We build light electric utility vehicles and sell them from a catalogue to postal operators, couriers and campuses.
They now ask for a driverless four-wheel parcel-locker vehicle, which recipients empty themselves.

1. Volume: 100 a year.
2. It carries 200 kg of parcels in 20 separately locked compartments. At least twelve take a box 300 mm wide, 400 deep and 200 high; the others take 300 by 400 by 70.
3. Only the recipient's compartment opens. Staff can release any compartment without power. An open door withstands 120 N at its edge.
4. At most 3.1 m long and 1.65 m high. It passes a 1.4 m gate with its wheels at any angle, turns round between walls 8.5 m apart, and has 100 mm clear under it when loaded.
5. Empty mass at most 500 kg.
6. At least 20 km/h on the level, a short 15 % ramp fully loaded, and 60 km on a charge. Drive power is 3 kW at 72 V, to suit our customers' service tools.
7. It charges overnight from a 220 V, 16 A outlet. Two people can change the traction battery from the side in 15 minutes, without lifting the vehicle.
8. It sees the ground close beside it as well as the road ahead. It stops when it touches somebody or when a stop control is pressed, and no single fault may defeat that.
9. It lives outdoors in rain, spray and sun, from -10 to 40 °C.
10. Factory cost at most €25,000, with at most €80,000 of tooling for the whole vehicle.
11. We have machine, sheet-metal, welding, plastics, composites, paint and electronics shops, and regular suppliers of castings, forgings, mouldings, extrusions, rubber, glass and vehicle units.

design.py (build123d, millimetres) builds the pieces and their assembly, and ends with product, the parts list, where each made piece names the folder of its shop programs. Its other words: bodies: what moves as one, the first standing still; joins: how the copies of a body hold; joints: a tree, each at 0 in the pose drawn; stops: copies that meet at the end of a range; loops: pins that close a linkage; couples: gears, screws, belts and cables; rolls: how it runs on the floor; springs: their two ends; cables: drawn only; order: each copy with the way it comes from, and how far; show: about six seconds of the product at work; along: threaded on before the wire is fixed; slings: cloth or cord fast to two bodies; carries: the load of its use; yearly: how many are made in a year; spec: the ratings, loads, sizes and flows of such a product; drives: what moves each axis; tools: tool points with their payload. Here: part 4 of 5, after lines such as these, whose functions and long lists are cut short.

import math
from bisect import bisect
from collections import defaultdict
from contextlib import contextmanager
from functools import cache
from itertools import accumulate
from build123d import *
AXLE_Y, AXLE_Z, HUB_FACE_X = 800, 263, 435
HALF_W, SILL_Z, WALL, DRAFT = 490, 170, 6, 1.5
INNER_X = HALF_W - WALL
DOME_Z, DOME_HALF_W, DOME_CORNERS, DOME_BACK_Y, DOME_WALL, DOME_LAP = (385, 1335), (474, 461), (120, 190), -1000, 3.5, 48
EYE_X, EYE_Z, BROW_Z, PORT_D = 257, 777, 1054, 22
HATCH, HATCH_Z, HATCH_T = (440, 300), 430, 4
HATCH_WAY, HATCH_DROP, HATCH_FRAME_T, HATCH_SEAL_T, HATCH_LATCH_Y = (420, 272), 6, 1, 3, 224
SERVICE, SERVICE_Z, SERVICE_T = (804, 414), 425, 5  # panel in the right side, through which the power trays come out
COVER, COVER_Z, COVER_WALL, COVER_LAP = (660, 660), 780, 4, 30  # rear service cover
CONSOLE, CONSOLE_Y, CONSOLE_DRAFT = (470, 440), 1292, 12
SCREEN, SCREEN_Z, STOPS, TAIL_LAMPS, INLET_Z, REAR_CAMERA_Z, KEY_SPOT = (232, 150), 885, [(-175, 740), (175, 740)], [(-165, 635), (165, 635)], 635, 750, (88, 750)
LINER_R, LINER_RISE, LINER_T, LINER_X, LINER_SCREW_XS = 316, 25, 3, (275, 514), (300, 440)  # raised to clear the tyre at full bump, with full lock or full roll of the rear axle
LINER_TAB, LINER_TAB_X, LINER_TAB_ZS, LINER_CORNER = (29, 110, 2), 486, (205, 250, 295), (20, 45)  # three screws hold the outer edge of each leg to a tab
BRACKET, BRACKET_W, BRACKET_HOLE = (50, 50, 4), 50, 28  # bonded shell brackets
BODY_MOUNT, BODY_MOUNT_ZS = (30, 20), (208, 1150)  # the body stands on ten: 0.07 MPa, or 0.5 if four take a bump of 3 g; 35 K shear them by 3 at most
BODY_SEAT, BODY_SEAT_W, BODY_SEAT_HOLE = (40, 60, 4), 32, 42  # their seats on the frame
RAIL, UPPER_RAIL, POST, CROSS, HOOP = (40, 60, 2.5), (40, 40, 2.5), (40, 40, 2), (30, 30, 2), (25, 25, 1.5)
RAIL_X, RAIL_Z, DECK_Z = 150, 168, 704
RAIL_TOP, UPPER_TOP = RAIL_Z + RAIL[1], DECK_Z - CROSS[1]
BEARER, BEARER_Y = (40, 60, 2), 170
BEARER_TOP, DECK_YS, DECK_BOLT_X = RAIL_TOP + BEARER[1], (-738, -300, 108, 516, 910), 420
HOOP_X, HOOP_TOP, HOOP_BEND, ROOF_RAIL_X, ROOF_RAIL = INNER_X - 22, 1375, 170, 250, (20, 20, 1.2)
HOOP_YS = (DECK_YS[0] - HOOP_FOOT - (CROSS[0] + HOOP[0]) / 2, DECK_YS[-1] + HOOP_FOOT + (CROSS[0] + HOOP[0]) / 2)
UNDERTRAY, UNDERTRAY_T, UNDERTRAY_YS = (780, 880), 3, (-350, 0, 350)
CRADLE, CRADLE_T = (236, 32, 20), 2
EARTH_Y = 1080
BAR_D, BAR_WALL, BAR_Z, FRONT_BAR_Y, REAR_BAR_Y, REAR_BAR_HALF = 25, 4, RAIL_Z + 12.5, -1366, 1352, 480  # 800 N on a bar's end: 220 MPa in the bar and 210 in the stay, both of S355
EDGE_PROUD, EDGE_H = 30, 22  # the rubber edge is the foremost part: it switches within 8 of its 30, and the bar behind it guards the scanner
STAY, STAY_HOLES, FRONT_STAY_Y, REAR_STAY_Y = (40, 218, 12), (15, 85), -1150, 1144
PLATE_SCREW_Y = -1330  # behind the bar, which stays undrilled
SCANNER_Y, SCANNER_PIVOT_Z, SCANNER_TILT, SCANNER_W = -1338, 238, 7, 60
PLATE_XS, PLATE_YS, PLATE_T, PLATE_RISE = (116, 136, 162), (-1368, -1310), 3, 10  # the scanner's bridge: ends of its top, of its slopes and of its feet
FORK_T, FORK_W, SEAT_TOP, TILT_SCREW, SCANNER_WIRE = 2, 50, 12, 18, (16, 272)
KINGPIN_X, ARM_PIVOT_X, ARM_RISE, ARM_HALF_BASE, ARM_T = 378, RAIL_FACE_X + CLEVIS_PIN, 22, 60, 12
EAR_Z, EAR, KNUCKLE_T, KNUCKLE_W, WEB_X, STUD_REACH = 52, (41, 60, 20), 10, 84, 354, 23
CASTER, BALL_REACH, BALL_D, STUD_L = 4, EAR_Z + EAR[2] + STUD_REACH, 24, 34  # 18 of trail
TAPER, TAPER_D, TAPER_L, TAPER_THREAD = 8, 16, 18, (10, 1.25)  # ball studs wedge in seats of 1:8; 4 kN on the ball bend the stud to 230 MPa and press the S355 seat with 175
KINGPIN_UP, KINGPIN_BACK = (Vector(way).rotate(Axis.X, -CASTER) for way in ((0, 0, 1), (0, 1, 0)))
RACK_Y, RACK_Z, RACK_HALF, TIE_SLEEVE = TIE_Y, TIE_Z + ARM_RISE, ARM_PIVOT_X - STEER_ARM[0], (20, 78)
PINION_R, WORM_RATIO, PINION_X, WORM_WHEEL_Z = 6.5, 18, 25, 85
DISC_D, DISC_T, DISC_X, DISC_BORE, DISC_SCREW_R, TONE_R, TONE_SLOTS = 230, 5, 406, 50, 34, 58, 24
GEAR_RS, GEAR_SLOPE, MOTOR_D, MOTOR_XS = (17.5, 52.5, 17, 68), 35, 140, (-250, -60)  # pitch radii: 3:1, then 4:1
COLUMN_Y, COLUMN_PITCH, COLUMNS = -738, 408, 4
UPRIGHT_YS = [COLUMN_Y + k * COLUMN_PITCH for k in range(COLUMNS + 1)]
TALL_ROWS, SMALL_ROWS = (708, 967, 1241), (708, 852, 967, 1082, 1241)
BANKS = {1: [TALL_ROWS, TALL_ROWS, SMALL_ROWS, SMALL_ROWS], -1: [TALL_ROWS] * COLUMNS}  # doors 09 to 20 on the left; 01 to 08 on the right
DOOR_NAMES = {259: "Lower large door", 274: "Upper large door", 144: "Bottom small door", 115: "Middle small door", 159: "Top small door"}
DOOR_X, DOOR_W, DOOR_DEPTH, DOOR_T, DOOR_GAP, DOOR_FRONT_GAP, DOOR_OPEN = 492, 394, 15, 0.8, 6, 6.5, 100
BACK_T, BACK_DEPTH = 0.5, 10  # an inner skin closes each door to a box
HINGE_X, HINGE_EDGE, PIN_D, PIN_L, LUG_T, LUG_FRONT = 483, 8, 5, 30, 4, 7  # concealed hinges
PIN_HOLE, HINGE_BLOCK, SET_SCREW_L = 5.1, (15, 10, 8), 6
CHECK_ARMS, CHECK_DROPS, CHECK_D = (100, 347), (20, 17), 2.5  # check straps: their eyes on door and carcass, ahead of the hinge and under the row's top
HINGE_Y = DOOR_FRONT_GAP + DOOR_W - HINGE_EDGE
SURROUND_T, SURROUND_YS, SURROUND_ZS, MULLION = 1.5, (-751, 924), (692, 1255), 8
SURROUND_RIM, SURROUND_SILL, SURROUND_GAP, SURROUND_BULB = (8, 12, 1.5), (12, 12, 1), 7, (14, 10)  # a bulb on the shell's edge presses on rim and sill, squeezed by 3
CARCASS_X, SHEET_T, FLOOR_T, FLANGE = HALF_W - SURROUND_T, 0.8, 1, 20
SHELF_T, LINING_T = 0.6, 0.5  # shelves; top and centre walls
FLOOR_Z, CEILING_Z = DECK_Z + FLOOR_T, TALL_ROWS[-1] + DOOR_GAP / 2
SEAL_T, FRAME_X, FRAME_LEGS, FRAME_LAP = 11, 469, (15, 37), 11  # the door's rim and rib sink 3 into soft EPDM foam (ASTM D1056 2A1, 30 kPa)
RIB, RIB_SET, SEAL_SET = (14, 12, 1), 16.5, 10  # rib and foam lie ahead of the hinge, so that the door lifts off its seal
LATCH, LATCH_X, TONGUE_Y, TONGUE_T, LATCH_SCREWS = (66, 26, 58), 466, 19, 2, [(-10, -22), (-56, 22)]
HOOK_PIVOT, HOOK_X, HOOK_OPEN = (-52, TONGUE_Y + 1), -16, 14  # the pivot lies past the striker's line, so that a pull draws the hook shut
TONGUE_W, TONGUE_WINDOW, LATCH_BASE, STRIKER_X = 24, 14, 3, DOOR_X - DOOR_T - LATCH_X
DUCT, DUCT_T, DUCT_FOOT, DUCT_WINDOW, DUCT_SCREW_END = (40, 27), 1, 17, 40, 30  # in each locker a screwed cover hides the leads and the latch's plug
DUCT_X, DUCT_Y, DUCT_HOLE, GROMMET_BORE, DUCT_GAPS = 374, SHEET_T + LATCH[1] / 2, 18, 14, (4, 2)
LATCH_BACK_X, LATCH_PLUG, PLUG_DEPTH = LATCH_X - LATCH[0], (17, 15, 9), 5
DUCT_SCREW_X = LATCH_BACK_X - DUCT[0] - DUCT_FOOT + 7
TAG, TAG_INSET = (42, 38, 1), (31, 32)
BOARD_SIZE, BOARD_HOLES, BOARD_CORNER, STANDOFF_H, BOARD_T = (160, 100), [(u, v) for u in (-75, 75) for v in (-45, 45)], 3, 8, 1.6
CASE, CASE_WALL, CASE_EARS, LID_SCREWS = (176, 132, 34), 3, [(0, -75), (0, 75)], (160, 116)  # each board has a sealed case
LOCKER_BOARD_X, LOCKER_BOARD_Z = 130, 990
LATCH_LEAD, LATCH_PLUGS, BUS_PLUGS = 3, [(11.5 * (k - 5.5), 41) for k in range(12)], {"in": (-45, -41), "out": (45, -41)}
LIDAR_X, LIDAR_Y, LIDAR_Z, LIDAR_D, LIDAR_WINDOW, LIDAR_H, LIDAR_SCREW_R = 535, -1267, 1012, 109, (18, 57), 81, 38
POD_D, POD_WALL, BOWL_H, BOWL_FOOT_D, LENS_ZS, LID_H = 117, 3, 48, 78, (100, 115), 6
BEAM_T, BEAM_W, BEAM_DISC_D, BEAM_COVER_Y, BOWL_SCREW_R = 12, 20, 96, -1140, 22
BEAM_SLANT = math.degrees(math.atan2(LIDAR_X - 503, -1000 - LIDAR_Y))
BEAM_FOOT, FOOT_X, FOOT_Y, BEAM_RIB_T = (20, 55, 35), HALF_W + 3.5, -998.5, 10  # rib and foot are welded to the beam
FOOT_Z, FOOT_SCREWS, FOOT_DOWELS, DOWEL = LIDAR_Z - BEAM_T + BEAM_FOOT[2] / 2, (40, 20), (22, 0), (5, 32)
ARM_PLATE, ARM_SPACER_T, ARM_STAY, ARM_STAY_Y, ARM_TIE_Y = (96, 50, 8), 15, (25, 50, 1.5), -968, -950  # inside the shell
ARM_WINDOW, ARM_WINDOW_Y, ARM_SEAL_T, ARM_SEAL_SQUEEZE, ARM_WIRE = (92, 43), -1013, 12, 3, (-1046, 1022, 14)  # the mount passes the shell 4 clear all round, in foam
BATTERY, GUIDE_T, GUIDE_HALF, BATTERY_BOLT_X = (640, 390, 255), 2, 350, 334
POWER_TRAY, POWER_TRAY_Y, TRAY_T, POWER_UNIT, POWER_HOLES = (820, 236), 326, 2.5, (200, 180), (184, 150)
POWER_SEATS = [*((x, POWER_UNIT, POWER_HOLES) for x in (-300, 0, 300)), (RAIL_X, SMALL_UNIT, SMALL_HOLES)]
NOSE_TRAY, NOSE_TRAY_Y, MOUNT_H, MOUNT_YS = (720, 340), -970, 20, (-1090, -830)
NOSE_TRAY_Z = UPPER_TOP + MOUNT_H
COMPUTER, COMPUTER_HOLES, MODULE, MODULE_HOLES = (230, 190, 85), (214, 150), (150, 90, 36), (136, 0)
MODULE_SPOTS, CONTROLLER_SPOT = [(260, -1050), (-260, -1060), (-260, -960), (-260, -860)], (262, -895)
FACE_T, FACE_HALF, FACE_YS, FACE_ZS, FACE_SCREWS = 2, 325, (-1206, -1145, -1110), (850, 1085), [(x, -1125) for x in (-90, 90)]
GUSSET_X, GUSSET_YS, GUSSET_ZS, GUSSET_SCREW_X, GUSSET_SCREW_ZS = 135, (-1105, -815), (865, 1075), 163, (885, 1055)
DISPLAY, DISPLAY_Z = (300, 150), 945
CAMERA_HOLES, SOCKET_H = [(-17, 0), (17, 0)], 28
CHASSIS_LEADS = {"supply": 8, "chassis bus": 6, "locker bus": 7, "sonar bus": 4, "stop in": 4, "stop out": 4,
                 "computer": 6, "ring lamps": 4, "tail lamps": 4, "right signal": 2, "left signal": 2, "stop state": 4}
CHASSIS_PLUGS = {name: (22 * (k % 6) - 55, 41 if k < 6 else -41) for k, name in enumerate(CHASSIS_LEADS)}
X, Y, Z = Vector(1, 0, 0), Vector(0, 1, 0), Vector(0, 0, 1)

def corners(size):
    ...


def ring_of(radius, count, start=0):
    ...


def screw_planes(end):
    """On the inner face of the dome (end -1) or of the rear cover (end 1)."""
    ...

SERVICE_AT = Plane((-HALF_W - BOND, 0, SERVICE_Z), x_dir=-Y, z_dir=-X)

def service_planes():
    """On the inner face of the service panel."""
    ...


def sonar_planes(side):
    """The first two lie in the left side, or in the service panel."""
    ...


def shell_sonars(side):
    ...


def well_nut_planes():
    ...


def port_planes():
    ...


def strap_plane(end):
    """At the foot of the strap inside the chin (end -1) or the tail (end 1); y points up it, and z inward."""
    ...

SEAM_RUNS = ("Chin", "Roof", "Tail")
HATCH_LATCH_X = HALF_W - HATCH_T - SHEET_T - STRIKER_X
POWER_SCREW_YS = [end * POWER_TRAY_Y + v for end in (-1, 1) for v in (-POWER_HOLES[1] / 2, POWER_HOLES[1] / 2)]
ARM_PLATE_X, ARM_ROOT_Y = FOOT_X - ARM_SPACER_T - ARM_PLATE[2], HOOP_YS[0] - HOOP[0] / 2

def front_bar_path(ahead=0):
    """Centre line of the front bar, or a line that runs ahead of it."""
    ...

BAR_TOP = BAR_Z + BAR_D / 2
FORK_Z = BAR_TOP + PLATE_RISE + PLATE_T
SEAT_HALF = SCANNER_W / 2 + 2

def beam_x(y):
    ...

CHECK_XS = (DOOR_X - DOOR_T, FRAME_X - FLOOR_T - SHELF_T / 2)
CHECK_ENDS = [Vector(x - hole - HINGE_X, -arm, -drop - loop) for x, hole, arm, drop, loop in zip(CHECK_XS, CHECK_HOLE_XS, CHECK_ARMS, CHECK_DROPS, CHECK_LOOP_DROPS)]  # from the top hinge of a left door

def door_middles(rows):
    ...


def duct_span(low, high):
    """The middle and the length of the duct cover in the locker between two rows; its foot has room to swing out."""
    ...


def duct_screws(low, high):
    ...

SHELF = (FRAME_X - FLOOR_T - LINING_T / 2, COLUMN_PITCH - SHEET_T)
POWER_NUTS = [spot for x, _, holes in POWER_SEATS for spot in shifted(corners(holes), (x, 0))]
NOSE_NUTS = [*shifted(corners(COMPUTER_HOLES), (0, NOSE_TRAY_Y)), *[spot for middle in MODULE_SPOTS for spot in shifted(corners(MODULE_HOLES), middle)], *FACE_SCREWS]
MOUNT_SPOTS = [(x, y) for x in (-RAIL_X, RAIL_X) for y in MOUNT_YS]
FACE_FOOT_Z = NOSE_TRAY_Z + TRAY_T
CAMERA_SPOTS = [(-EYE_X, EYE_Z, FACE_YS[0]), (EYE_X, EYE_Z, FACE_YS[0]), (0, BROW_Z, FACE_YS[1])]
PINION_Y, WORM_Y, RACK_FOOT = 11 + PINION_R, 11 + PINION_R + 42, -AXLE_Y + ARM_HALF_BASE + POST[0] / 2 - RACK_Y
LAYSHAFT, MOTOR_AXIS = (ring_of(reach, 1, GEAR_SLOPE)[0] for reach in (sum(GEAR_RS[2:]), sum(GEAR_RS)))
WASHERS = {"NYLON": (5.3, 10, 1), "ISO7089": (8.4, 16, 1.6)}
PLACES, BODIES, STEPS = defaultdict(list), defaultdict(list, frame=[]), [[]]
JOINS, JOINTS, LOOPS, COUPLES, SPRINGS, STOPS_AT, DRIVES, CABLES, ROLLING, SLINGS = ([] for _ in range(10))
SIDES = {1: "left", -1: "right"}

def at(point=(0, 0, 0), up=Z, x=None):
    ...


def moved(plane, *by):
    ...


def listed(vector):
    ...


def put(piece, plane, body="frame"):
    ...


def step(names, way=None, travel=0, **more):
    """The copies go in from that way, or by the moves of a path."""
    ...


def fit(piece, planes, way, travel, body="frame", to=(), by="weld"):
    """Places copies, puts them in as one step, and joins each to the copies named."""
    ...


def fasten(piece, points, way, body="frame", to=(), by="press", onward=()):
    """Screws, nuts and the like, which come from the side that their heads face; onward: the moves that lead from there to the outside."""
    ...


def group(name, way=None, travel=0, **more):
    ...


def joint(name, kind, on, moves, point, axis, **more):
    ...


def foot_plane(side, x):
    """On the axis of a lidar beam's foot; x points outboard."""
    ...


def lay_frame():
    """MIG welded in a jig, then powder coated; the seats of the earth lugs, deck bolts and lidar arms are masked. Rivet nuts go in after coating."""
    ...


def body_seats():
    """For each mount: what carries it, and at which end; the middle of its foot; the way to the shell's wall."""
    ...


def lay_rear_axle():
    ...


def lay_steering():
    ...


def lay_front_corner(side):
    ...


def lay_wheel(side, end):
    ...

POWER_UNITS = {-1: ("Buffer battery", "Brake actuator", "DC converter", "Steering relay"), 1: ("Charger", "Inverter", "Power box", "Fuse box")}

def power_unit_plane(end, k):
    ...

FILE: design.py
def lay_power():
    for end, units in POWER_UNITS.items():
        with group(f"{'front' if end < 0 else 'rear'} power tray", path=[[0, 0, 100], [0, -end * 85, 0], [-950, 0, 0]]):  # with the battery out, this way leads through the service opening
            tray = fit("Power tray", at((0, end * POWER_TRAY_Y, RAIL_TOP)), None, 0)
            spots = [Vector(x, end * POWER_TRAY_Y + y, RAIL_TOP + TRAY_T) for x, y in POWER_NUTS]
            fasten("Clinch nut M5", [spot - Z * TRAY_T for spot in spots], -Z, to=[tray])
            for k, unit in enumerate(units):
                fit(unit, power_unit_plane(end, k), Z, 50)
            fasten("Cap screw M5x10", [spot + Z * 3 for spot in spots], Z)
        for side in SIDES:
            fasten("Button screw M6x16", [(side * RAIL_X, y, RAIL_TOP + TRAY_T) for y in POWER_SCREW_YS if y * end > 0], Z, onward=[Z * 200, X * side * 400])
    fit("Battery", at((0, 0, BEARER_TOP + GUIDE_T)), X, 850)
    fasten("Bolt M8x25", [(BATTERY_BOLT_X, y, BEARER_TOP + GUIDE_T + 5) for y in (-BEARER_Y, BEARER_Y)], Z)
    fit("Undertray", at((0, 0, RAIL_Z - UNDERTRAY_T)), -Z, 40)
    fasten("Button screw M6x16", [(x, y, RAIL_Z - UNDERTRAY_T) for x in (-RAIL_X, RAIL_X) for y in UNDERTRAY_YS], -Z)


def lay_board(kind, plane, sheet):
    """plane: the face of the sheet that carries the case."""
    def spots(points, height):
        return [plane.from_local_coords((*point, height)) for point in points]

    up = plane.z_dir
    fasten("Rivet nut M4", spots(CASE_EARS, 0), up, to=[sheet], by="crimp")
    fit("Board case", plane, up, 30)
    fit(f"{kind} board", moved(plane, 0, 0, STANDOFF_H), up, 40)
    fasten("Button screw M3x8", spots(BOARD_HOLES, STANDOFF_H + BOARD_T), up)
    fit(f"{kind} case lid", moved(plane, 0, 0, CASE[2]), up, 30)
    fasten("Cap screw M4x12", spots(CASE_EARS, CASE_WALL) + spots(corners(LID_SCREWS), CASE[2] + CASE_WALL), up)


def locker_board_plane(side):
    return at((side * LOCKER_BOARD_X, UPRIGHT_YS[-1] + FLOOR_T, LOCKER_BOARD_Z), Y, -X)


def latch_plane(side, y, z):
    return at((side * LATCH_X, y + SHEET_T, z), Z * side, X * side)


def lay_latch(hook, plane, wall):
    """It is screwed on from the room that it locks; returns its hook."""
    def screws(height):
        return [plane.from_local_coords((u, height, v)) for u, v in LATCH_SCREWS]

    way, onward = plane.y_dir, [plane.y_dir * 80, plane.x_dir * 150]
    fasten("Rivet nut M4", screws(0), way, to=[wall], by="crimp", onward=onward)
    case, catch = put("Latch", plane), put("Latch hook", plane, hook)
    step([case, catch, put("Latch plug", plane)], way, 40)
    fasten("Cap screw M4x12", screws(LATCH_BASE), way, onward=onward)
    joint(hook, "hinge", "frame", hook, plane.from_local_coords(HOOK_PIVOT), -plane.z_dir, range=[0, HOOK_OPEN])
    DRIVES.append({"joint": hook, "by": [case, catch], "rated": 2, "peak": 3, "speed": 75})  # 7 and 10 N mm, 600:1, 50 %; seal and ejector pull with 145 N at most, which asks 1.1
    return catch


def lay_column(side, y, rows, number):
    """The latches and duct covers of one column; returns the next door's number.
    To change a latch: take off the cover in its own locker, pull its plug and unhook its release wire."""
    onward = [Y * 80, X * side * 250]
    for low, high in list(zip(rows, rows[1:]))[::-1]:
        hook, screws = f"latch {number:02d}", [Vector(side * DUCT_SCREW_X, y + SHEET_T, z) for z in duct_screws(low, high)]
        DOORS.append((side, y, low, high, f"door {number:02d}", hook, lay_latch(hook, latch_plane(side, y, (low + high) / 2), UPRIGHTS[y])))
        fasten("Rivet nut M4", screws, Y, to=[UPRIGHTS[y]], by="crimp", onward=onward)
        middle, length = duct_span(low, high)
        cover = put(DOOR_NAMES[high - low].replace("door", "duct"), at((side * LATCH_BACK_X, y + SHEET_T, middle), Z * side, X * side))
        step([cover], turn={"at": [side * DUCT_X, y + SHEET_T + DUCT[1], middle + length / 2], "axis": listed(X), "angle": 90}, path=[[0, 20, -35], [side * 250, 0, 0]])
        fasten("Duct screw", [point + Y * DUCT_T for point in screws], Y, onward=onward)
        number += 1
    return number


DOORS, UPRIGHTS, CHECK_RAILS = [], {}, {}


def lay_check_rail(side, y, high, x, holder, way):
    CHECK_RAILS[side, y, high] = fit("Check rail", at((side * x, y + (COLUMN_PITCH + SHEET_T) / 2, high - CHECK_DROPS[1]), Z, X * -side), way, 30, to=[holder])


def lay_grommet(side, y, z, sheet):
    fit("Grommet", at((side * DUCT_X, y + DUCT_Y, z)), Z, 10, to=[sheet], by="snap")


def lay_doors():
    """Each column is hung from the bottom up. The greased pins slide by hand: they are pushed back for a door to go in or come out, then home, and a set screw in the door locks each."""
    def hinge(side, y, z):
        return Vector(side * HINGE_X, y + HINGE_Y, z)

    bottom, top, back = TALL_ROWS[0], TALL_ROWS[-1], (PIN_L - LUG_T) / 2
    for side in SIDES:
        fit("Door washer", [at(hinge(side, y, low + LUG_T / 2)) for s, y, low, *_ in DOORS if s == side], X * side, 30)
    pins = {(side, y, low): put("Hinge pin", at(hinge(side, y, low - PIN_L / 2)), door) for side, y, low, _, door, *_ in DOORS if low > bottom}
    step(pins.values(), Z, PIN_L)
    for side, y, low, high, door, hook, catch in sorted(DOORS):
        out, middle, inset = X * side, (low + high) / 2, DOOR_GAP / 2 + DOOR_T + HINGE_BLOCK[2] / 2
        face, blocks = at((side * DOOR_X, y + DOOR_FRONT_GAP + DOOR_W / 2, middle), -out, Y), [hinge(side, y, z) for z in (low + inset, high - inset)]
        with group(door, out, 70):  # rib and striker are spot welded, eye and back laser stitched; the blocks are welded on a mandrel
            leaf = fit(DOOR_NAMES[high - low], face, None, 0, door)
            rib = fit(f"{DOOR_NAMES[high - low]} rib", moved(face, DOOR_W / 2 - HINGE_EDGE - RIB_SET, 0, DOOR_T), -out, 30, door, [leaf])
            fit("Hinge block", [at(point, Z, out) for point in blocks], -out, 30, door, [leaf])
            striker = fit("Striker", latch_plane(side, y, middle), -out, 30, door, [leaf])
            eye = fit("Door eye", at((side * CHECK_XS[0], y + HINGE_Y - CHECK_ARMS[0], high - CHECK_DROPS[0]), Z * -side, -out), -out, 30, door, [leaf, rib])
            fit(f"{DOOR_NAMES[high - low]} back", at(face.origin - out * (BACK_DEPTH + BACK_T / 2), X, Y), -out, 60, door, [leaf, rib, eye])
            fit("Number plate", at((side * DOOR_X, y + DOOR_FRONT_GAP + TAG_INSET[0], high - DOOR_GAP / 2 - TAG_INSET[1]), out), out, 10, door, [leaf], "glue")
            fasten("Set screw", [point - out * (PIN_D / 2 + SET_SCREW_L) for point in blocks[:1 + (high == top)]], -out, door)
        pushed = {pins[side, y, z]: [0, 0, way * back] for z, way in ((low, -1), (high, 1)) if (side, y, z) in pins}
        STEPS[-1][-1]["aside"] = {catch: [0, -4, 0], **pushed}  # the striker swings the hook aside by its ramp
        joint(door, "hinge", "frame", door, hinge(side, y, middle), Z * side, range=[0, DOOR_OPEN], after={hook: HOOK_OPEN}, holds_by=[striker, catch])  # pushed shut by hand
        near, far = (hinge(side, y, high) + Vector(side * end.X, end.Y, end.Z) for end in CHECK_ENDS)
        strap = put("Check strap", at(near, Z, (far.X - near.X, far.Y - near.Y, 0)))
        step([strap], in_place="threaded")
        JOINS.extend([strap, holder, "tie"] for holder in (eye, CHECK_RAILS[side, y, high]))
        SLINGS.append([strap, "frame", door])
    step([put("Hinge pin", at(hinge(side, y, low - LUG_T / 2)), door) for side, y, low, _, door, *_ in DOORS if low == bottom], -Z, PIN_L + 10)
    step([put("Hinge pin", at(hinge(side, y, high + LUG_T / 2), -Z), door) for side, y, _, high, door, *_ in DOORS if high == top], Z, PIN_L + 10)


def lay_rims(side, surround):
    """Their corners, and the ends of the sills, are filled and rounded with seam sealer, so that the bulb follows them"""
    x, top = side * CARCASS_X, SURROUND_ZS[1]
    for y, way in zip(SURROUND_YS, (-Y, Y)):
        fit("End rim", at((x, y, (DECK_Z + top - SURROUND_RIM[0]) / 2), -way, X * -side), way, 30, to=[surround], by="glue")
    fit("Head rim", at((x, sum(SURROUND_YS) / 2, top), -Z, X * -side), Z, 30, to=[surround], by="glue")


def lay_lockers(shells):
    """The carcass is spot welded and stitched, then powder coated, and its laps and corner notches get seam sealer; the deck bolts earth it to the frame.
    It slides into the body through the left opening, with its leads lying on its top, and comes out the same way."""
    with group("lockers", path=[[0, 0, 2], [1100, 0, 0]]):
        floor = fit("Locker floor", at((0, 0, DECK_Z)), None, 0)
        bolts = [Vector(x, y, 0) for x in (-DECK_BOLT_X, DECK_BOLT_X) for y in DECK_YS[1:-1]]
        fasten("Clinch nut M6", [bolt + Z * FLOOR_Z for bolt in bolts], Z, to=[floor])
        walls, centres, frames, ways = [], [], [], []
        for k, (piece, y) in enumerate(zip(("Front upright", "Front upright", "Rear upright", "Rear upright", "End wall"), UPRIGHT_YS)):
            walls.append(fit(piece, at((0, y, 0)), Z, 900, to=[floor, *centres[-1:]]))
            UPRIGHTS[y] = walls[-1]
            if k < COLUMNS:
                centres.append(fit("Centre wall", at((0, y, 0)), Y, 50, to=walls[-1:]))
        for k, y in enumerate(UPRIGHT_YS[:-1]):
            for side, bank in BANKS.items():
                middle = Vector(side * (SHELF[0] + LINING_T) / 2, y + (COLUMN_PITCH + SHEET_T) / 2, 0)
                for z in bank[k][1:-1]:
                    with group(f"shelf {len(ways) + 1}", X * side, 500):
                        shelf = fit(f"{SIDES[side].title()} shelf", at(middle + Z * (z + FRAME_LAP), -Z, X * side), None, 0, to=[*walls[k:k + 2], centres[k]])
                        lay_check_rail(side, y, z, FRAME_X - FLOOR_T - SHELF_T, shelf, -Z)
                    ways.append((side, y, z + FRAME_LAP, shelf))
        top = fit("Locker top", at((0, 0, CEILING_Z)), Z, 50, to=walls)
        surrounds = {}
        for side, bank in BANKS.items():
            for k, (y, rows) in enumerate(zip(UPRIGHT_YS, bank)):
                kind = "Two" if len(rows) == 3 else "Four"
                with group(f"door frame {len(frames) + 1}", X * side, 60):
                    frame = fit(f"{kind} door frame", at((side * (FRAME_X - FLOOR_T / 2) - FLOOR_T / 2, y, 0)), None, 0, to=[*walls[k:k + 2], top])
                    lay_check_rail(side, y, rows[-1], FRAME_X - FLOOR_T, frame, X * -side)
                frames.append((side, y, kind, frame))
                ways.append((side, y, CEILING_Z + LINING_T, top))
                fit("Hinge lug", [at((side * HINGE_X, y + HINGE_Y, z), Z * side, X * side) for z in rows], X * side, 40, to=[frame])  # each is welded to the upright behind it as well
            surrounds[side] = fit("Surround", at((side * (HALF_W - SURROUND_T / 2) - SURROUND_T / 2, 0, 0)), X * side, 40, to=[top, *walls])
        for side, y, kind, frame in frames:
            fit(f"{kind} door seal", at((side * (FRAME_X + SEAL_T / 2) - SEAL_T / 2, y, 0)), X * side, 40, to=[frame], by="glue")  # bent to pass the surround
        for way in ways:
            lay_grommet(*way)
        number = 1
        for side in (-1, 1):
            for y, rows in zip(UPRIGHT_YS, BANKS[side]):
                number = lay_column(side, y, rows, number)
        lay_doors()
        for side in SIDES:
            lay_rims(side, surrounds[side])
    for bolt in bolts:  # through the battery hatch and the service opening
        fasten("Bolt M6x35", [bolt + Z * UPPER_TOP], -Z, onward=[Z * -130, Y * -bolt.Y, X * bolt.X])
    for side in SIDES:
        out = X * side
        lay_board("Locker", locker_board_plane(side), walls[-1])
        fit("Sill", at((side * (HALF_W - SURROUND_SILL[0] / 2), sum(SURROUND_YS) / 2, DECK_Z - SURROUND_SILL[1] / 2)), out, 40, to=[floor], by="glue")
        fit("Surround seal", at(out * (HALF_W - SURROUND_BULB[0] / 2)), out, 40, to=[shells[side]], by="glue")


MODULES = ("Ethernet switch", "Mobile router", "Navigation unit", "Safety relay")


def lay_nose():
    fit("Rubber mount", [at((*spot, UPPER_TOP)) for spot in MOUNT_SPOTS], Z, 30)
    with group("electronics", path=[[0, 0, 15], [0, -500, 0]]):
        tray = fit("Electronics tray", at((0, 0, NOSE_TRAY_Z)), None, 0)
        fasten("Clinch nut M5", [(*spot, NOSE_TRAY_Z) for spot in NOSE_NUTS], -Z, to=[tray])
        fit("Computer", at((0, NOSE_TRAY_Y, FACE_FOOT_Z)), Z, 40)
        for unit, spot in zip(MODULES, MODULE_SPOTS):
            fit(unit, at((*spot, FACE_FOOT_Z)), Z, 40)
        fasten("Cap screw M5x10", [(*spot, FACE_FOOT_Z + 3) for spot in NOSE_NUTS[:-len(FACE_SCREWS)]], Z)
        lay_board("Chassis", at((*CONTROLLER_SPOT, FACE_FOOT_Z)), tray)
        with group("face", Z, 150):
            front, back, _ = FACE_YS
            fit("Face panel", at(), None, 0)
            fit("Camera", [at((x, y + FACE_T, z), -Y) for x, z, y in CAMERA_SPOTS], Y, 45)
            fasten("Button screw M3x8", [(x + u, y, z + v) for x, z, y in CAMERA_SPOTS for u, v in CAMERA_HOLES], -Y)
            fit("Ring lamp", [at((x, front, EYE_Z), -Y) for x in (-EYE_X, EYE_X)], -Y, 45)
            fit("Display", at((0, back, DISPLAY_Z), -Y), -Y, 30)
            fasten("Button screw M4x8", [*[(x, front + FACE_T, EYE_Z + v) for x in (-EYE_X, EYE_X) for v in (-48, 48)], *[(u, back + FACE_T, DISPLAY_Z + v) for u, v in corners((100, 100))]], Y)
            for side, name in SIDES.items():
                screws = [Vector(side * GUSSET_SCREW_X, back, z) for z in GUSSET_SCREW_ZS]
                with group(f"{name} gusset", Y, 60):
                    gusset = fit(f"{name.title()} gusset", at(), None, 0)
                    fasten("Clinch nut M5", [point + Y * 2 * FACE_T for point in screws], Y, to=[gusset])
                fasten("Button screw M5x10", screws, -Y)
        fasten("Cap screw M5x10", [(*spot, FACE_FOOT_Z + FACE_T) for spot in FACE_SCREWS], Z)
    fasten("Button screw M6x12", [(*spot, FACE_FOOT_Z + FACE_T) for spot in MOUNT_SPOTS], Z)


HATCH_LATCHES = {f"{name} hatch latch": at((HATCH_LATCH_X, end * HATCH_LATCH_Y, HATCH_Z), Z * -end) for end, name in ((-1, "front"), (1, "rear"))}


def lay_hatch_frame(shell):
    """Returns the hooks of its latches."""
    with group("hatch frame", -X, 40):
        frame = fit("Hatch frame", at((INNER_X - HATCH_FRAME_T, 0, HATCH_Z), X), None, 0)
        brackets = fit("Latch bracket", list(HATCH_LATCHES.values()), -X, 40, to=[frame])
        catches = [lay_latch(hook, plane, bracket) for (hook, plane), bracket in zip(HATCH_LATCHES.items(), brackets)]
    JOINS.append([frame, shell, "glue"])
    fit("Hatch seal", at((INNER_X, 0, HATCH_Z), X), X, 20, to=[frame], by="glue")
    return catches


def lay_hatch(catches):
    """Two latches lock it from within, and their ejectors push it out into the hand."""
    body, back = "battery hatch", Vector(HALF_W - HATCH_T, 0, HATCH_Z)
    with group(body, X, 70, aside={catch: listed(plane.y_dir * -4) for catch, plane in zip(catches, HATCH_LATCHES.values())}):
        hatch = fit("Battery hatch", at(back, X), None, 0, body)
        tray = fit("Hatch pan", at(back - Z * HATCH_DROP, -X), -X, 20, body, [hatch], "glue")
        strikers = fit("Striker", list(HATCH_LATCHES.values()), -X, 30, body, [tray])
    joint(body, "slide", "frame", body, back, X, range=[0, 70], comes_out=True, after=dict.fromkeys(HATCH_LATCHES, HOOK_OPEN), holds_by=[strikers[0], catches[0]])


def lay_body():
    """The halves are clamped to their straps in a jig and bonded with methacrylate; the seam is filled, dressed flush and only then painted.
    The same jig copies the frame for the brackets. The body is lowered on in one piece, past the liners, which hang loose and pushed in until their screws go in.
    Its ten bolts are tightened once it is centred on the lockers. Returns its halves and the hooks of the hatch's latches."""
    liners = {fit("Wheel liner", at((0, end * AXLE_Y, AXLE_Z + LINER_RISE), Z, X * side), X * side, 300): [-side * LINER_CORNER[0], 0, 0] for end in (-1, 1) for side in SIDES}
    with group("body", Z, 1450, aside=liners):
        shells = {1: fit("Left shell", at(), None, 0)}
        straps = {run: fit(f"{run} strap", plane, way, 40, to=[shells[1]], by="glue") for run, plane, way in zip(SEAM_RUNS, (strap_plane(-1), at(), strap_plane(1)), (Y, -Z, -Y))}
        shells[-1] = fit("Right shell", at(), -X, 100, to=straps.values(), by="glue")
        fillers = [put(f"{run} filler", at()) for run in SEAM_RUNS]
        step(fillers, in_place="poured")
        JOINS.extend([filler, shell, "glue"] for filler in fillers for shell in shells.values())
        for kind, end, point, wall in body_seats():
            top, holder = point + Z * BODY_MOUNT[1], straps[SEAM_RUNS[end + 1]] if kind == "tie" else shells[wall.X]
            fit("Shell bracket", at(top + wall * BRACKET_HOLE + Z * BRACKET[2], -Z, -wall), -wall, 40, to=[holder], by="glue")
            fit("Body mount", at(top, -Z), -Z, 60)
            fasten("Lock nut M8", [top + Z * BRACKET[2]], Z, onward=[wall * -150, Z * -top.Z])
        catches = lay_hatch_frame(shells[1])
        for side, shell in shells.items():
            for plane in shell_sonars(side):
                fit("Ultrasonic sensor", plane, plane.z_dir, 30, to=[shell], by="glue")
    for kind, end, point, wall in body_seats():
        under, onward = point - Z * BODY_SEAT[2], [wall * -100, Y * end * -300, wall * 400] if kind == "hoop" else ()
        fasten("Washer M8", [under], -Z, onward=onward)
        fasten("Bolt M8x12", [under - Z * WASHERS["ISO7089"][2]], -Z, onward=onward)
    return shells, catches


def lay_covers(shells, catches):
    lay_hatch(catches)
    for side in SIDES:
        lay_lidar(side)
    for plane in well_nut_planes():
        fit("Well nut", plane, plane.z_dir, 25, to=[shells[math.copysign(1, plane.origin.X)]], by="snap")  # it goes in plain, and its screw swells it behind the wall
    fit("Dome seal", at(), -Y, 350, to=shells.values(), by="glue")  # each seal is pushed onto its edge bit by bit, and mastic in its clip bonds it
    with group("dome", -Y, 350):
        dome = fit("Dome", at(), None, 0)
        for plane in port_planes():
            fit("Port glass", plane, plane.z_dir, 10, to=[dome], by="glue")
    fit("Cover seal", at(), Y, 120, to=shells.values(), by="glue")
    with group("rear cover", Y, 120):
        cover = fit("Rear cover", at(), None, 0)
        fit("Touch screen", at((0, CONSOLE_Y, SCREEN_Z), Y), Y, 45, to=[cover], by="glue")
        for piece, spots, nut in (("Stop button", STOPS, 22), ("Key switch", [KEY_SPOT], 22), ("Rear camera", [(0, REAR_CAMERA_Z)], 22), ("Tail lamp", TAIL_LAMPS, 50), ("Charge inlet", [(0, INLET_Z)], 50)):
            fit(piece, [at((x, CONSOLE_Y, z), Y) for x, z in spots], Y, 50)
            fit(f"Panel nut M{nut}", [at((x, CONSOLE_Y - COVER_WALL, z), -Y) for x, z in spots], -Y, 50)
    fit("Service seal", at(), -X, 20, to=[shells[-1]], by="glue")
    with group("service panel", -X, 50):
        panel = fit("Service panel", SERVICE_AT, None, 0)
        fit("Ultrasonic sensor", sonar_planes(-1)[:2], -X, 30, to=[panel], by="glue")
    for planes, wall in ((screw_planes(-1), DOME_WALL), (screw_planes(1), COVER_WALL), (service_planes(), SERVICE_T)):
        for plane in planes:
            fasten("Panel screw", [plane.origin + plane.z_dir * wall], plane.z_dir)


def lidar_plane(side):
    slant = math.radians(BEAM_SLANT)
    return at((side * LIDAR_X, LIDAR_Y, LIDAR_Z), Z, (math.cos(slant), side * math.sin(slant), 0))


def lay_lidar(side):
    name, out, pod = SIDES[side], X * side, lidar_plane(side)
    under, plate = pod.origin - Z * BEAM_T, foot_plane(side, ARM_PLATE_X)
    with group(f"{name} lidar", out, 120):
        beam = fit("Lidar beam", at(pod.origin - Z * BEAM_T / 2, Z * side, out), None, 0)
        foot = fit("Beam foot", foot_plane(side, FOOT_X), Y, 30, to=[beam])
        fit("Beam rib", pod, Z, 30, to=[beam, foot])
        fit(f"{name.title()} lidar arm", at(), pod.y_dir, 300)
        fasten("Button screw M4x16", [(side * beam_x(BEAM_COVER_Y), BEAM_COVER_Y, under.Z - 9)], -Z)
        fit("Lidar collar", pod, Z, 60)
        lidar = fit("Lidar", at(pod.origin), Z, 60)
        fasten("Cap screw M4x20", [under + Vector(spot) for spot in ring_of(LIDAR_SCREW_R, 4, 45)], -Z)
        fit("Lidar bowl", at(under, Z, out), -Z, 40)
        fasten("Cap screw M4x12", [under + Vector(*spot, -4) for spot in ring_of(BOWL_SCREW_R, 2)], -Z)
        cap = fit("Lidar cap", pod, Z, 40, to=[lidar], by="glue")
        fit("Turn signal", moved(pod, 0, 0, LIDAR_H + POD_WALL), Z, 40, to=[cap], by="glue")
        lens = fit("Signal lens", moved(pod, 0, 0, LENS_ZS[0]), Z, 40, to=[cap], by="glue")
        fit("Lidar lid", moved(pod, 0, 0, LENS_ZS[1]), Z, 20, to=[lens], by="glue")
        fit("Dowel", [at(plate.origin + Vector(side, *spot), out) for spot in corners(FOOT_DOWELS)], -out, 40, to=[foot], by="press")
        spacer = fit("Arm spacer", foot_plane(side, FOOT_X - ARM_SPACER_T), -out, 40)
        fit("Arm seal", at((side * (FOOT_X - ARM_SPACER_T + ARM_SEAL_T / 2), 0, 0)), -out, 40, to=[spacer], by="glue")
    fasten("Cap screw M6x35", [plate.origin + Vector(0, *spot) for spot in corners(FOOT_SCREWS)], -out, onward=[out * -50, Y * -400])  # their friction alone holds 400 N on the lidar


SCANNER_AT = at((0, SCANNER_Y, SCANNER_PIVOT_Z), (0, -math.sin(math.radians(SCANNER_TILT)), math.cos(math.radians(SCANNER_TILT))))


def rear_bar_path():
    return Wire([Edge.make_line((REAR_BAR_HALF, 0, 0), (-REAR_BAR_HALF, 0, 0))])

def lay_bumper(end):
    name, path = ("Front", front_bar_path()) if end < 0 else ("Rear", rear_bar_path())
    bar_at, stay_y = at((0, FRONT_BAR_Y if end < 0 else REAR_BAR_Y, BAR_Z), Z, X * -end), FRONT_STAY_Y if end < 0 else REAR_STAY_Y
    with group(f"{name.lower()} bumper", Y * end, 250):
        bar = fit(f"{name} bar", bar_at, None, 0)
        stays = fit("Bumper stay", [at((side * RAIL_X, stay_y, RAIL_Z), Z, X * end) for side in SIDES], -Z, 30, to=[bar])
        if end < 0:
            for side, stay in zip(SIDES, stays):
                fit("Scanner spacer", at((side * RAIL_X, PLATE_SCREW_Y, BAR_TOP)), Z, 30, to=[stay])
            with group("scanner bridge", Z, 30):
                plate = fit("Scanner plate", at((0, PLATE_SCREW_Y, BAR_TOP)), None, 0)
                fit("Scanner fork", at((0, SCANNER_Y, FORK_Z)), Z, 30, to=[plate])
            fasten("Cap screw M6x35", [(side * RAIL_X, PLATE_SCREW_Y, BAR_TOP + PLATE_T) for side in SIDES], Z)
        fit(f"{name} contact edge", bar_at, Y * end, 40, to=[bar], by="glue")
        for place, way in ((0, -1), (1, 1)):
            outward = bar_at.from_local_coords((path % place) * way) - bar_at.origin
            fit("Bar plug", at(bar_at.from_local_coords(path @ place), outward), outward, 25, to=[bar], by="press")
    spots = [Vector(side * RAIL_X, stay_y + end * y, 0) for side in SIDES for y in STAY_HOLES]
    fasten("Bolt M8x30", [spot + Z * (RAIL_Z - STAY[2]) for spot in spots], -Z)


def lay_scanner():
    screws = [SCANNER_AT.from_local_coords((0, 0, z)) for z in (0, -TILT_SCREW)]
    with group("scanner", Z, 80):
        seat = fit("Scanner seat", SCANNER_AT, None, 0)
        for side in SIDES:
            fasten("Clinch nut M5", [point + X * side * (SEAT_HALF - FORK_T) for point in screws], X * -side, to=[seat])
        step([put(piece, moved(SCANNER_AT, 0, 0, SEAT_TOP)) for piece in ("Scanner body", "Scanner head")], SCANNER_AT.z_dir, 30)
        fasten("Button screw M3x8", [SCANNER_AT.from_local_coords((*spot, SEAT_TOP - FORK_T)) for spot in corners((36, 40))], -SCANNER_AT.z_dir)
    for side in SIDES:
        fasten("Button screw M5x10", [point + X * side * (SEAT_HALF + FORK_T) for point in screws], X * side)


lay_frame()
lay_rear_axle()
lay_steering()
for side in SIDES:
    lay_front_corner(side)
lay_power()
lay_nose()
SHELLS, HATCH_HOOKS = lay_body()
for end in (-1, 1):
    for side in SIDES:
        lay_wheel(side, end)
lay_lockers(SHELLS)
lay_covers(SHELLS, HATCH_HOOKS)
for end in (-1, 1):
    lay_bumper(end)
lay_scanner()


# ======== Cables and pipes

LANE_PITCH, LANE_Z, RISER_Y, OVER_TRAY_Z, OVER_UNITS_Z = 14, UPPER_TOP - CRADLE[1] + CRADLE_T + 6, -778, 800, 480
ORANGE, GREY, RUBBER, EARTH = "#e8680c plastic", "#77797d plastic", "black rubber", "#7fae2a plastic"


def cable(d, finish, *route):
    """route: corners, which are rounded; a body's name makes the corners after it move with that body."""
    body, nodes, through = "frame", [], []
    for item in route:
        if isinstance(item, str):
            body = item
        else:
            nodes.append((body, Vector(item)))
    runs = [b - a for (_, a), (_, b) in zip(nodes, nodes[1:])]
    through.append([nodes[0][0], listed(nodes[0][1]), listed(runs[0].normalized())])
    for (body, corner), before, after in zip(nodes[1:], runs, runs[1:]):
        setback = max(3.4 * d * math.tan(math.radians(before.get_angle(after)) / 2), d)
        through += [[body, listed(corner + run.normalized() * way * setback), listed(run.normalized())] for run, way in ((before, -1), (after, 1))]
    CABLES.append({"d": d, "finish": finish, "through": [*through, [nodes[-1][0], listed(nodes[-1][1]), listed(runs[-1].normalized())]]})


def lead(point, way, length):
    return [Vector(point), Vector(point) + way * length]


def socket(plane, size, holes, k, height, shift=0):
    """From socket k (-1, 0 or 1) of a unit straight up to a height."""
    point = plane.from_local_coords((k * (holes[0] - 14) / 3 + shift, size[1] / 2 - 13, SOCKET_H))
    return lead(point, Z, height - point.Z)


def power_socket(unit, k, height=OVER_UNITS_Z, shift=0):
    end = 1 if unit in POWER_UNITS[1] else -1
    seat = POWER_UNITS[end].index(unit)
    return socket(power_unit_plane(end, seat), *POWER_SEATS[seat][1:], k, height, shift)


def nose_socket(unit, k, shift=0, height=OVER_TRAY_Z):
    spot, size, holes = ((0, NOSE_TRAY_Y), COMPUTER, COMPUTER_HOLES) if unit == "Computer" else (MODULE_SPOTS[MODULES.index(unit)], MODULE, MODULE_HOLES)
    return socket(at((*spot, FACE_FOOT_Z)), size, holes, k, height, shift)


def chassis_lead(name, finish, *onward, height=OVER_TRAY_Z):
    point = Vector(*CONTROLLER_SPOT, FACE_FOOT_Z + STANDOFF_H + BOARD_T) + Vector(CHASSIS_PLUGS[name])
    link(CHASSIS_LEADS[name], finish, lead(point, Z, height - point.Z), *onward)


def locker_plug(side, spot, length=60):
    return lead(locker_board_plane(side).from_local_coords((*spot, STANDOFF_H + BOARD_T)), Y, length)


def earth_lug(side):
    return lead((side * RAIL_X, EARTH_Y + 24, UPPER_TOP + 3), Y, 40)


def lane(k, *ys):
    """Places in the harness, which is tied into the cradles under the deck."""
    return [(k * LANE_PITCH, y, LANE_Z) for y in ys]


def riser(k, z=LANE_Z):
    return [(k * LANE_PITCH, RISER_Y, OVER_TRAY_Z), (k * LANE_PITCH, RISER_Y, z)]


def through_gussets(y, z):
    """From the left to the right through the windows of both."""
    return [(side * (GUSSET_X + 40), y, z) for side in SIDES]


def link(d, finish, start, *between):
    """Both ends are leads, given from their socket outward."""
    cable(d, finish, *start, *between[:-1], *between[-1][::-1])


def wire_power():
    plug, motor = Vector(BATTERY[0] / 2 + 15, 165, BEARER_TOP + GUIDE_T + 207), Vector(0, AXLE_Y, AXLE_Z) + Vector(0, *MOTOR_AXIS)
    terminals = motor + Vector(sum(MOTOR_XS) / 2, 0, MOTOR_D / 2 + 26)
    cable(16, ORANGE, plug + Z * 8, *power_socket("Power box", 1, plug.Z + 8, -8)[::-1])
    link(16, ORANGE, power_socket("Power box", -1, 440), power_socket("Inverter", 1, 440))
    link(16, ORANGE, power_socket("Power box", 0, 470), power_socket("Fuse box", 1, 470))
    link(9, ORANGE, power_socket("Charger", 1, 520), power_socket("Fuse box", -1, 520))
    link(9, ORANGE, power_socket("Fuse box", 0), *lane(7, 300, -335), power_socket("DC converter", 1))
    link(10, ORANGE, lead((0, CONSOLE_Y - 42, INLET_Z), -Y, 60), *lane(-7, 960, 425), power_socket("Charger", 0))
    link(4, EARTH, lead((-12, CONSOLE_Y - 42, INLET_Z + 14), -Y, 22), (-100, 1200, 700), earth_lug(-1))
    link(4, EARTH, power_socket("Charger", 0, 560, 10), (-100, 440, 600), (90, 1000, 600), (100, 1170, 700), earth_lug(1))
    link(4, RUBBER, power_socket("Buffer battery", -1, 560, -9), *lane(2, -380, 1100), lead((KEY_SPOT[0], CONSOLE_Y - 36, KEY_SPOT[1]), -Y, 60))
    link(16, ORANGE, power_socket("Inverter", -1, 560), (-30, 660, 590), (-60, 800, 560), "rear axle", lead(terminals, Z, 110))
    link(7, GREY, power_socket("Inverter", 0, 540, -8), (0, 660, 570), (-20, 820, 530), "rear axle", lead(terminals + X * 30, Z, 60))
    link(5, RUBBER, power_socket("Inverter", 0, 520), (20, 660, 550), (10, 820, 510), "rear axle", (-100, 990, 500), lead(motor + Vector(MOTOR_XS[0] - 12, 0, 60), Z, 80))
    link(10, RUBBER, power_socket("DC converter", 0, 440), power_socket("Buffer battery", -1, 440))
    link(8, RUBBER, power_socket("Buffer battery", 1, 400, -6), power_socket("Brake actuator", -1, 400))
    steering = Vector(-80, RACK_Y + WORM_Y, RACK_Z + WORM_WHEEL_Z + 56)
    link(10, RUBBER, power_socket("Buffer battery", 1, 425, 6), power_socket("Steering relay", 1, 425, 6))
    link(10, RUBBER, power_socket("Steering relay", -1, 530, -6), (40, -430, 530), lead(steering + X * 15, Z, 80))
    chassis_lead("supply", RUBBER, *riser(6), *lane(6, -520), (120, -410, 560), power_socket("Buffer battery", 0, shift=6))
    link(8, RUBBER, nose_socket("Computer", 1, 8), *riser(5), *lane(5, -520), (110, -400, 540), power_socket("Buffer battery", 0, 460, -6))
    chassis_lead("chassis bus", GREY, *riser(-6), lead(steering - X * 20, Z, LANE_Z - steering.Z))
    link(6, GREY, lead(steering - X * 5, Z, 50), power_socket("Brake actuator", 1, 510))
    link(6, GREY, power_socket("Brake actuator", 0, shift=-7), *lane(-6, -340, 340), power_socket("Inverter", 0, shift=8))
    link(6, GREY, power_socket("Inverter", 1, 500, 12), power_socket("Charger", -1, 500))
    cable(6, GREY, plug - Z * 12, *power_socket("Power box", 1, plug.Z - 12, 8)[::-1])
    link(6, GREY, power_socket("Charger", -1, 560, -8), power_socket("Power box", -1, 560, 12))


def wire_stop_outputs():
    """The first lead is the safety relay's own supply, from the 1 A fuse."""
    link(5, RUBBER, nose_socket("Safety relay", -1, 5), *riser(-5), *lane(-5, -520), (-70, -415, 500), power_socket("Buffer battery", -1, 500, 9))
    link(6, RUBBER, nose_socket("Safety relay", 1, 8), *riser(4), *lane(4, 330), power_socket("Power box", -1, shift=-12))
    link(5, RUBBER, power_socket("Power box", 0, 400, 11), (200, 430, 400), power_socket("Inverter", 1, 400, -11))
    link(6, RUBBER, nose_socket("Safety relay", 1, -4, 810), *riser(7), *lane(7, -520), power_socket("Steering relay", 0, shift=-5))
    link(5, RUBBER, power_socket("Steering relay", 0, 380, 5), power_socket("Brake actuator", -1, 380, -10))
    for name, k in (("stop in", 0), ("stop state", -1)):
        chassis_lead(name, RUBBER, *through_gussets(-1000 + 10 * k, 845), nose_socket("Safety relay", k, -5, 845), height=845)


def wire_brakes():
    cylinder = power_unit_plane(-1, 1)
    post = -AXLE_Y - ARM_HALF_BASE - POST[0] / 2
    for side, name in SIDES.items():
        port, inside, hub = cylinder.from_local_coords((52 - side * 18, 19, 80)), side * 95, Vector(side * WEB_X, -AXLE_Y, AXLE_Z)
        caliper, sensor = hub - KINGPIN_BACK * 120 + KINGPIN_UP * 17, hub - KINGPIN_BACK * TONE_R - X * side * (KNUCKLE_T + 14)
        tail = lead(sensor, X * -side, 20)
        beside_hose = tail[1] - KINGPIN_BACK * 72  # the sensor's lead is tied to the hose, and rises with it ahead of the upper wishbone

        def loop(x, y, top):
            """Tied to the front post at 440, and free from there: 540 or more of length, where full lock and droop ask 340."""
            return [(side * x, y, 400), (side * x, y, top), (side * (x + 90), y - 20, top), f"{name} knuckle"]

        link(8, RUBBER, [port], (port.X, -480, port.Z), (inside, -590, 260), (inside, -900, 260), *loop(RAIL_X, post - 5, 590), lead(caliper, X * -side, 30))
        link(4, GREY, power_socket("Brake actuator", 0, 290, 4 - side * 4), (side * 80, -580, 250), (side * 80, -910, 250), *loop(RAIL_X, post - 12, 580), beside_hose, tail)
    drum = Vector(384, AXLE_Y - 60, AXLE_Z + 30)
    link(6, RUBBER, lead(cylinder.from_local_coords((85, 0, 80)), -X, 30), (-115, -326, 560), *lane(-5, -220, 560), (100, 640, 470), (100, 620, 380), "rear axle", (100, 680, 290), (320, 680, 290), lead(drum, -X, 64))
    cable(5, "steel", "rear axle", *lead(drum - Z * 30, -X, 44), (340, 695, AXLE_Z), (-340, 695, AXLE_Z), *lead((-drum.X, drum.Y, AXLE_Z), X, 44)[::-1])


def wire_lockers():
    """Each latch has a lead with a plug at both ends, and a sheathed release wire that ends on the end wall, behind the rear cover. The wire's nipple isn't drawn"""
    over, wall, release_d, plug_l = CEILING_Z + 11, UPRIGHT_YS[-1] + FLOOR_T + 1, 1.5, LATCH_PLUG[0] - PLUG_DEPTH
    for side, bank in BANKS.items():
        latches = [(y + DUCT_Y + 3.3 * (k - (len(rows) - 2) / 2), z) for y, rows in zip(UPRIGHT_YS, bank) for k, z in enumerate(door_middles(rows))]
        for (y, z), spot in zip(latches, LATCH_PLUGS[::-side]):
            plug, back, x = locker_plug(side, spot, 46), side * LATCH_BACK_X, side * (DUCT_X - 1)
            cable(LATCH_LEAD, GREY, (back - side * plug_l, y, z), (x, y, z), (x, y, over), (plug[1].X, y + 220, over), (plug[1].X, plug[1].Y, over), *plug[::-1])
            x, pull = side * (DUCT_X + 3), plug[1].X + 5
            cable(release_d, "steel", (back, y, z + 10), (x, y, z + 10), (x, y, over - 4), (pull, y + 220, over - 4), (pull, wall + 35, over - 4), (pull, wall, 1150), (pull, wall, 1090))
    for k, (plane, spot) in enumerate(zip(HATCH_LATCHES.values(), LATCH_PLUGS[-2:])):
        plug, back = locker_plug(-1, spot, 80), plane.from_local_coords((-LATCH[0], LATCH[1] / 2, 0))
        for d, finish, start, shift, end in ((LATCH_LEAD, GREY, back - X * plug_l, 0, [(-20 - 8 * k, plug[1].Y, LANE_Z + 14), (-20 - 8 * k, plug[1].Y, 800), *plug[::-1]]),
                                             (release_d, "steel", back + Z * 10, 4, [(-16 - 8 * k, wall + 60, LANE_Z + 14), (-16 - 8 * k, wall, 800), (-16 - 8 * k, wall, 860)])):
            cable(d, finish, start + Y * shift, *[(back.X - 26, back.Y + shift, z) for z in (start.Z, 580)], (-20 - 8 * k + shift, back.Y + shift, LANE_Z + 14), *end)
    inlet = locker_plug(1, BUS_PLUGS["in"], 70)
    chassis_lead("locker bus", RUBBER, *riser(3), *lane(3, inlet[1].Y), (3 * LANE_PITCH, inlet[1].Y, 760), inlet)
    link(7, RUBBER, locker_plug(1, BUS_PLUGS["out"]), locker_plug(-1, BUS_PLUGS["in"]))


def wire_lidar(side):
    pod, (hole_y, hole_z, _) = lidar_plane(side), ARM_WIRE

    def arm(z, inside, down_to):
        """Beside the rib, through the seal, and down inside the shell."""
        return [pod.from_local_coords((-10 * side, 115, z - LIDAR_Z)), (side * (beam_x(hole_y) - 10), hole_y, z), (side * inside, hole_y, z), (side * inside, hole_y, down_to)]

    link(6, RUBBER, [pod.from_local_coords((0, LIDAR_D / 2, 9))], *arm(hole_z - 1, 420, 840), (side * 200, hole_y, 840), nose_socket("Ethernet switch", side, height=780 if side > 0 else 840))
    lamp = [pod.from_local_coords((0, y, z)) for y, z in ((40, LIDAR_H + 10), (66, LIDAR_H + 10), (66, hole_z + 4 - LIDAR_Z))]
    chassis_lead(f"{SIDES[side]} signal", RUBBER, (220, hole_y, 860), *arm(hole_z + 4, 400, 860)[::-1], lamp, height=860)


def wire_nose():
    front, back, _ = FACE_YS
    scanner = Vector(SCANNER_WIRE[0], SCANNER_AT.from_local_coords((0, SCANNER_W / 2, SEAT_TOP + 18)).Y, SCANNER_WIRE[1])
    link(5, RUBBER, lead(scanner, Y, 80), (scanner.X, scanner.Y + 80, 420), (28, -1100, 560), *riser(2, 560)[::-1], (100, -990, OVER_TRAY_Z), nose_socket("Ethernet switch", 0, -8))
    for k, (x, z, y) in enumerate(CAMERA_SPOTS):
        link(3, RUBBER, lead((x, y + FACE_T + 24, z), Y, 30), (x / 2, -1060, max(z, 840)), nose_socket("Computer", 0, 5 * k - 9, 830))
    link(6, RUBBER, lead((0, back, DISPLAY_Z), Y, 50), nose_socket("Computer", -1, 7, 850))
    lamps = [lead((side * (EYE_X - 48), front, EYE_Z), Y, 30) for side in SIDES]
    chassis_lead("ring lamps", RUBBER, (209, -1100, 780), [p + Z * 2 for p in lamps[0]], height=780)
    link(3, RUBBER, [p - Z * 2 for p in lamps[0]], lamps[1])
    chassis_lead("computer", GREY, (100, -945, 790), nose_socket("Computer", 1, height=790), height=775)
    link(6, GREY, nose_socket("Ethernet switch", 0, height=820), nose_socket("Computer", 1, -8, 820))
    link(6, GREY, nose_socket("Ethernet switch", 0, 8, 835), nose_socket("Mobile router", 1, height=835))
    link(6, GREY, nose_socket("Navigation unit", 1, height=770), nose_socket("Computer", -1, height=770))
    for k, unit in enumerate(MODULES[1:3]):
        link(3, RUBBER, lead((10 * k - 5, HOOP_YS[0] - 35, HOOP_TOP + 20), -Y, 25), nose_socket(unit, 0, height=900))


def wire_tail():
    def behind(x, z, depth, length=22):
        return lead((x, CONSOLE_Y - depth, z), -Y, length)

    def lamp(k, shift):
        return behind(TAIL_LAMPS[k][0], TAIL_LAMPS[k][1] + shift, 22, 45)

    def button(k, shift):
        return behind(STOPS[k][0], STOPS[k][1] + shift, 42, 35)

    link(6, RUBBER, nose_socket("Computer", -1, -7), *riser(-4), *lane(-4, 1100), (-56, 1130, SCREEN_Z), behind(-56, SCREEN_Z, 32, 60))
    link(3, RUBBER, nose_socket("Computer", 0, 8), *riser(0), *lane(0, 1100), behind(0, REAR_CAMERA_Z, 36, 60))
    chassis_lead("tail lamps", RUBBER, *riser(1), *lane(1, 1215), lamp(1, 8))
    link(4, RUBBER, lamp(1, -8), (0, 1225, 600), lamp(0, -8))
    edges = {end: [lead((x, y + end * 18, BAR_Z - EDGE_H / 2), -Z, 22) for x in (-60, 60)] for end, y in ((-1, FRONT_BAR_Y), (1, REAR_BAR_Y))}
    under = edges[-1][0][1].Z
    chassis_lead("stop out", RUBBER, *riser(-2, 540), (-60, -1080, 540), (-60, -1080, under), edges[-1][0])
    link(4, RUBBER, edges[-1][1], (60, -1080, under), (60, -1080, 520), (-28, -800, 520), *lane(-2, -680, 1060), (60, 1205, 500), (60, 1205, under), edges[1][1])
    link(4, RUBBER, edges[1][0], (-60, 1205, under), (-60, 1205, 690), button(0, -5))
    link(4, RUBBER, button(0, 5), (0, 1215, 800), button(1, 5))
    link(4, RUBBER, nose_socket("Safety relay", 0, 5), *riser(-1), *lane(-1, 1080), (60, 1160, 720), button(1, -5))


def wire_sonars():
    def tail(side, k, shift):
        plane = sonar_planes(side)[k]
        return lead(plane.origin - plane.z_dir * 24 + Z * shift, -plane.z_dir, 25)

    nose, rear = ([(-1, k + 1), (-1, k), (1, k), (1, k + 1)] for k in (2, 4))
    chain = [*nose, (1, 0), (-1, 0), (-1, 1), (1, 1), *rear[::-1]]
    ways = {(1, 0): [(240, -1180, 420), (100, -1000, 580), (100, -300, 580), (441, -255, 580)], (-1, 0): [(300, -255, 420), (-300, -255, 420)], (-1, 1): [(-441, -200, 420), (-441, 200, 420)],
            (1, 1): [(-300, 255, 420), (300, 255, 420)], (1, 5): [(441, 255, 600), (100, 300, 600), (100, 1100, 600), (240, 1190, 450)]}
    chassis_lead("sonar bus", GREY, *riser(-3, 580), (-100, -1000, 580), (-240, -1180, 420), tail(*chain[0], 5))
    for first, second in zip(chain, chain[1:]):
        link(4, GREY, tail(*first, -5), *ways.get(second, []), tail(*second, 5))


# Rails and what hangs on them; each drawn cable holds all its cores:
#   220 V 7 A     charge inlet -> charger with its fuse -> fuse box; inlet and charger each have an earth wire to a screw of their own on the frame
#   72 V 85 A     battery -> power box (100 A fuse, service disconnect, precharge, two contactors) -> inverter -> drive motor, 150 A at its peak, 10 mm2 silicone cores
#                 power box, ahead of the contactors, 10 mm2 -> fuse box: 20 A to the DC converter, 12 A; 30 A to the charger, 18 A; both 4 mm2
#   13.8 V 58 A   DC converter -> buffer battery, whose main relay the key switch closes -> fuse block -> steering relay -> steering motor with its driver 25 A;
#                 brake actuator 17 A, computer 15 A, chassis board 5 A, safety relay 1 A; the buffer battery covers the peaks
#   Inverter      drives the motor, reads its encoder and thermistor, and lifts the parking brake
#   Brake unit    reads both wheel speed sensors; two hoses to the calipers, one to the drums
#   CAN           chassis board -> steering motor and angle sensor -> brake actuator -> inverter -> charger -> power box -> battery, with 120 ohm at both ends; a TVS array at each of the board's two plugs
#   Chassis board lamp outputs 1 A each; sonar bus, 12 sensors; 12 V and RS-485 to both locker boards, which pulse one latch at a time, 2 A, and read its switch;
#                 the right one also works the two latches of the battery hatch
#   Computer      feeds and reads its fan, four cameras, display, touch screen, navigation unit and the switch, which feeds both lidars, the scanner and the router
#   Stop loop     two channels with test pulses: safety relay -> the chassis board's two permit contacts -> front edge -> rear edge -> both stop buttons -> safety relay.
#                 Each contact is a force-guided relay with a controller, watchdog and driver of its own, and both controllers read both relays back. Either drops its permit
#                 on a remote stop over the router, lost commands, an open door or hatch, a charge plug, a relay that sticks, or 0.1 s without its controller's heartbeat
#   Stop outputs  at once: both contactors, the inverter's enable and the feed of the parking brake's coil open, and so does the brake actuator's emergency input, which
#                 brakes all four wheels; 2 s later, at a standstill, the steering relay cuts the steering. Their mirror contacts bar a restart if one has welded
wire_power()
wire_stop_outputs()
wire_brakes()
wire_lockers()
for side in SIDES:
    wire_lidar(side)
wire_nose()
wire_tail()
wire_sonars()


# ======== Pieces

def made(names, material, finish, **more):
    return {name: {"folder": name.lower().replace(" ", "_"), "material": material, "finish": finish, **more} for name in names.split(", ")}


def bought(unit, finish, material="steel", **parts):
    """One unit: each of its parts with its grams, or with its grams and threads."""
    return {name.replace("_", " "): {"bought": unit, "finish": finish, "material": material, "grams": part[0], "threads": part[1]} if isinstance(part, tuple)
            else {"bought": unit, "finish": finish, "material": material, "grams": part} for name, part in parts.items()}


def threads(d, pitch, span, points=((0, 0),), plane=Plane.XY, male=False):
    return [{"male": male, "d": d, "pitch": pitch, "from": listed(plane.from_local_coords((u, v, span[0]))), "to": listed(plane.from_local_coords((u, v, span[1])))} for u, v in points]


BLACK, WHITE = "#1b1c1e paint", "#f1efe9 paint"
STUD_THREAD = threads(*TAPER_THREAD, (STUD_REACH + TAPER_L, STUD_REACH + STUD_L), male=True)
AXLE = "electric drive axle with 72 V 3 kW motor of 36 N m peak, 12:1 gearbox, differential, drum brakes and spring-applied parking brake"
RACK = "electric steering rack with 12 V 300 W motor, 18:1 worm gearbox and angle sensor"
LATCH_UNIT = "cabinet latch with 12 V 2 A motor and 600:1 gearbox, ejector, closed switch, keyed 4-pole plug and a lever for the nipple of a release wire"
FRONT_DAMPER = "coil-over damper, 39 mm stroke, spherical eyes, dual-rate spring 79 / 145 N/mm, free length 194"
REAR_DAMPER = "coil-over damper, 74 mm stroke, spherical eyes, dual-rate spring 23 / 49 N/mm, free length 295"
PIECES = {
    **made("Left shell, Right shell, Rear cover, Battery hatch, Service panel", "ABS", WHITE),
    **made("Centre cap, Chin strap, Roof strap, Tail strap", "ABS", "#f1efe9 plastic"),
    **made("Dome", "PC", "#0b0c0e plastic"),  # dark tinted, so that the lamps and the display shine through
    **made("Wheel liner, Undertray", "PP", "black plastic"),
    **made("Lower rail, Tail rail, Post, Link post, Drop post, Tie bar, Rack bar, Cross member, Outrigger, Battery bearer, Deck bearer, Hoop, Hoop foot, Roof rail, Clevis, "
           "Arm stay, Arm tie, Arm plate, Battery guide, Battery keeper, Scanner plate, Scanner fork, Scanner seat, Cable cradle, Wishbone eye, "
           "Rack sleeve, Deck sleeve, Tail strut, Body seat, Liner tab, Scanner spacer, Hatch frame, Latch bracket", "mild steel S235", BLACK),
    **made("Upper rail, Wishbone plate, Knuckle, Knuckle ear, Left steering arm, Right steering arm, Front bar, Rear bar, Bumper stay", "structural steel S355", BLACK),
    **made("Hinge lug, Hinge block, Door eye, Check rail", "mild steel S235", WHITE),
    **made("Pivot sleeve, Link bar, Tie rod sleeve, Bearing housing, Front hub", "steel C45", "zinc steel"),
    **made("Thrust washer", "stainless steel 304", "stainless steel"),
    **made("Brake disc", "stainless steel 420", "stainless steel"),
    **made("Wheel", "aluminium A356", "#5f626b paint"),
    **made("Left lidar arm, Right lidar arm, Lidar collar, Lidar bowl, Lidar cap, Lidar lid", "PA12", WHITE),
    **made("Signal lens", "acrylic", "#f07418 plastic"),
    **made("Lidar beam, Beam rib, Beam foot, Arm spacer, Head rim, End rim, Shell bracket", "aluminium 6061-T6", "aluminium"),
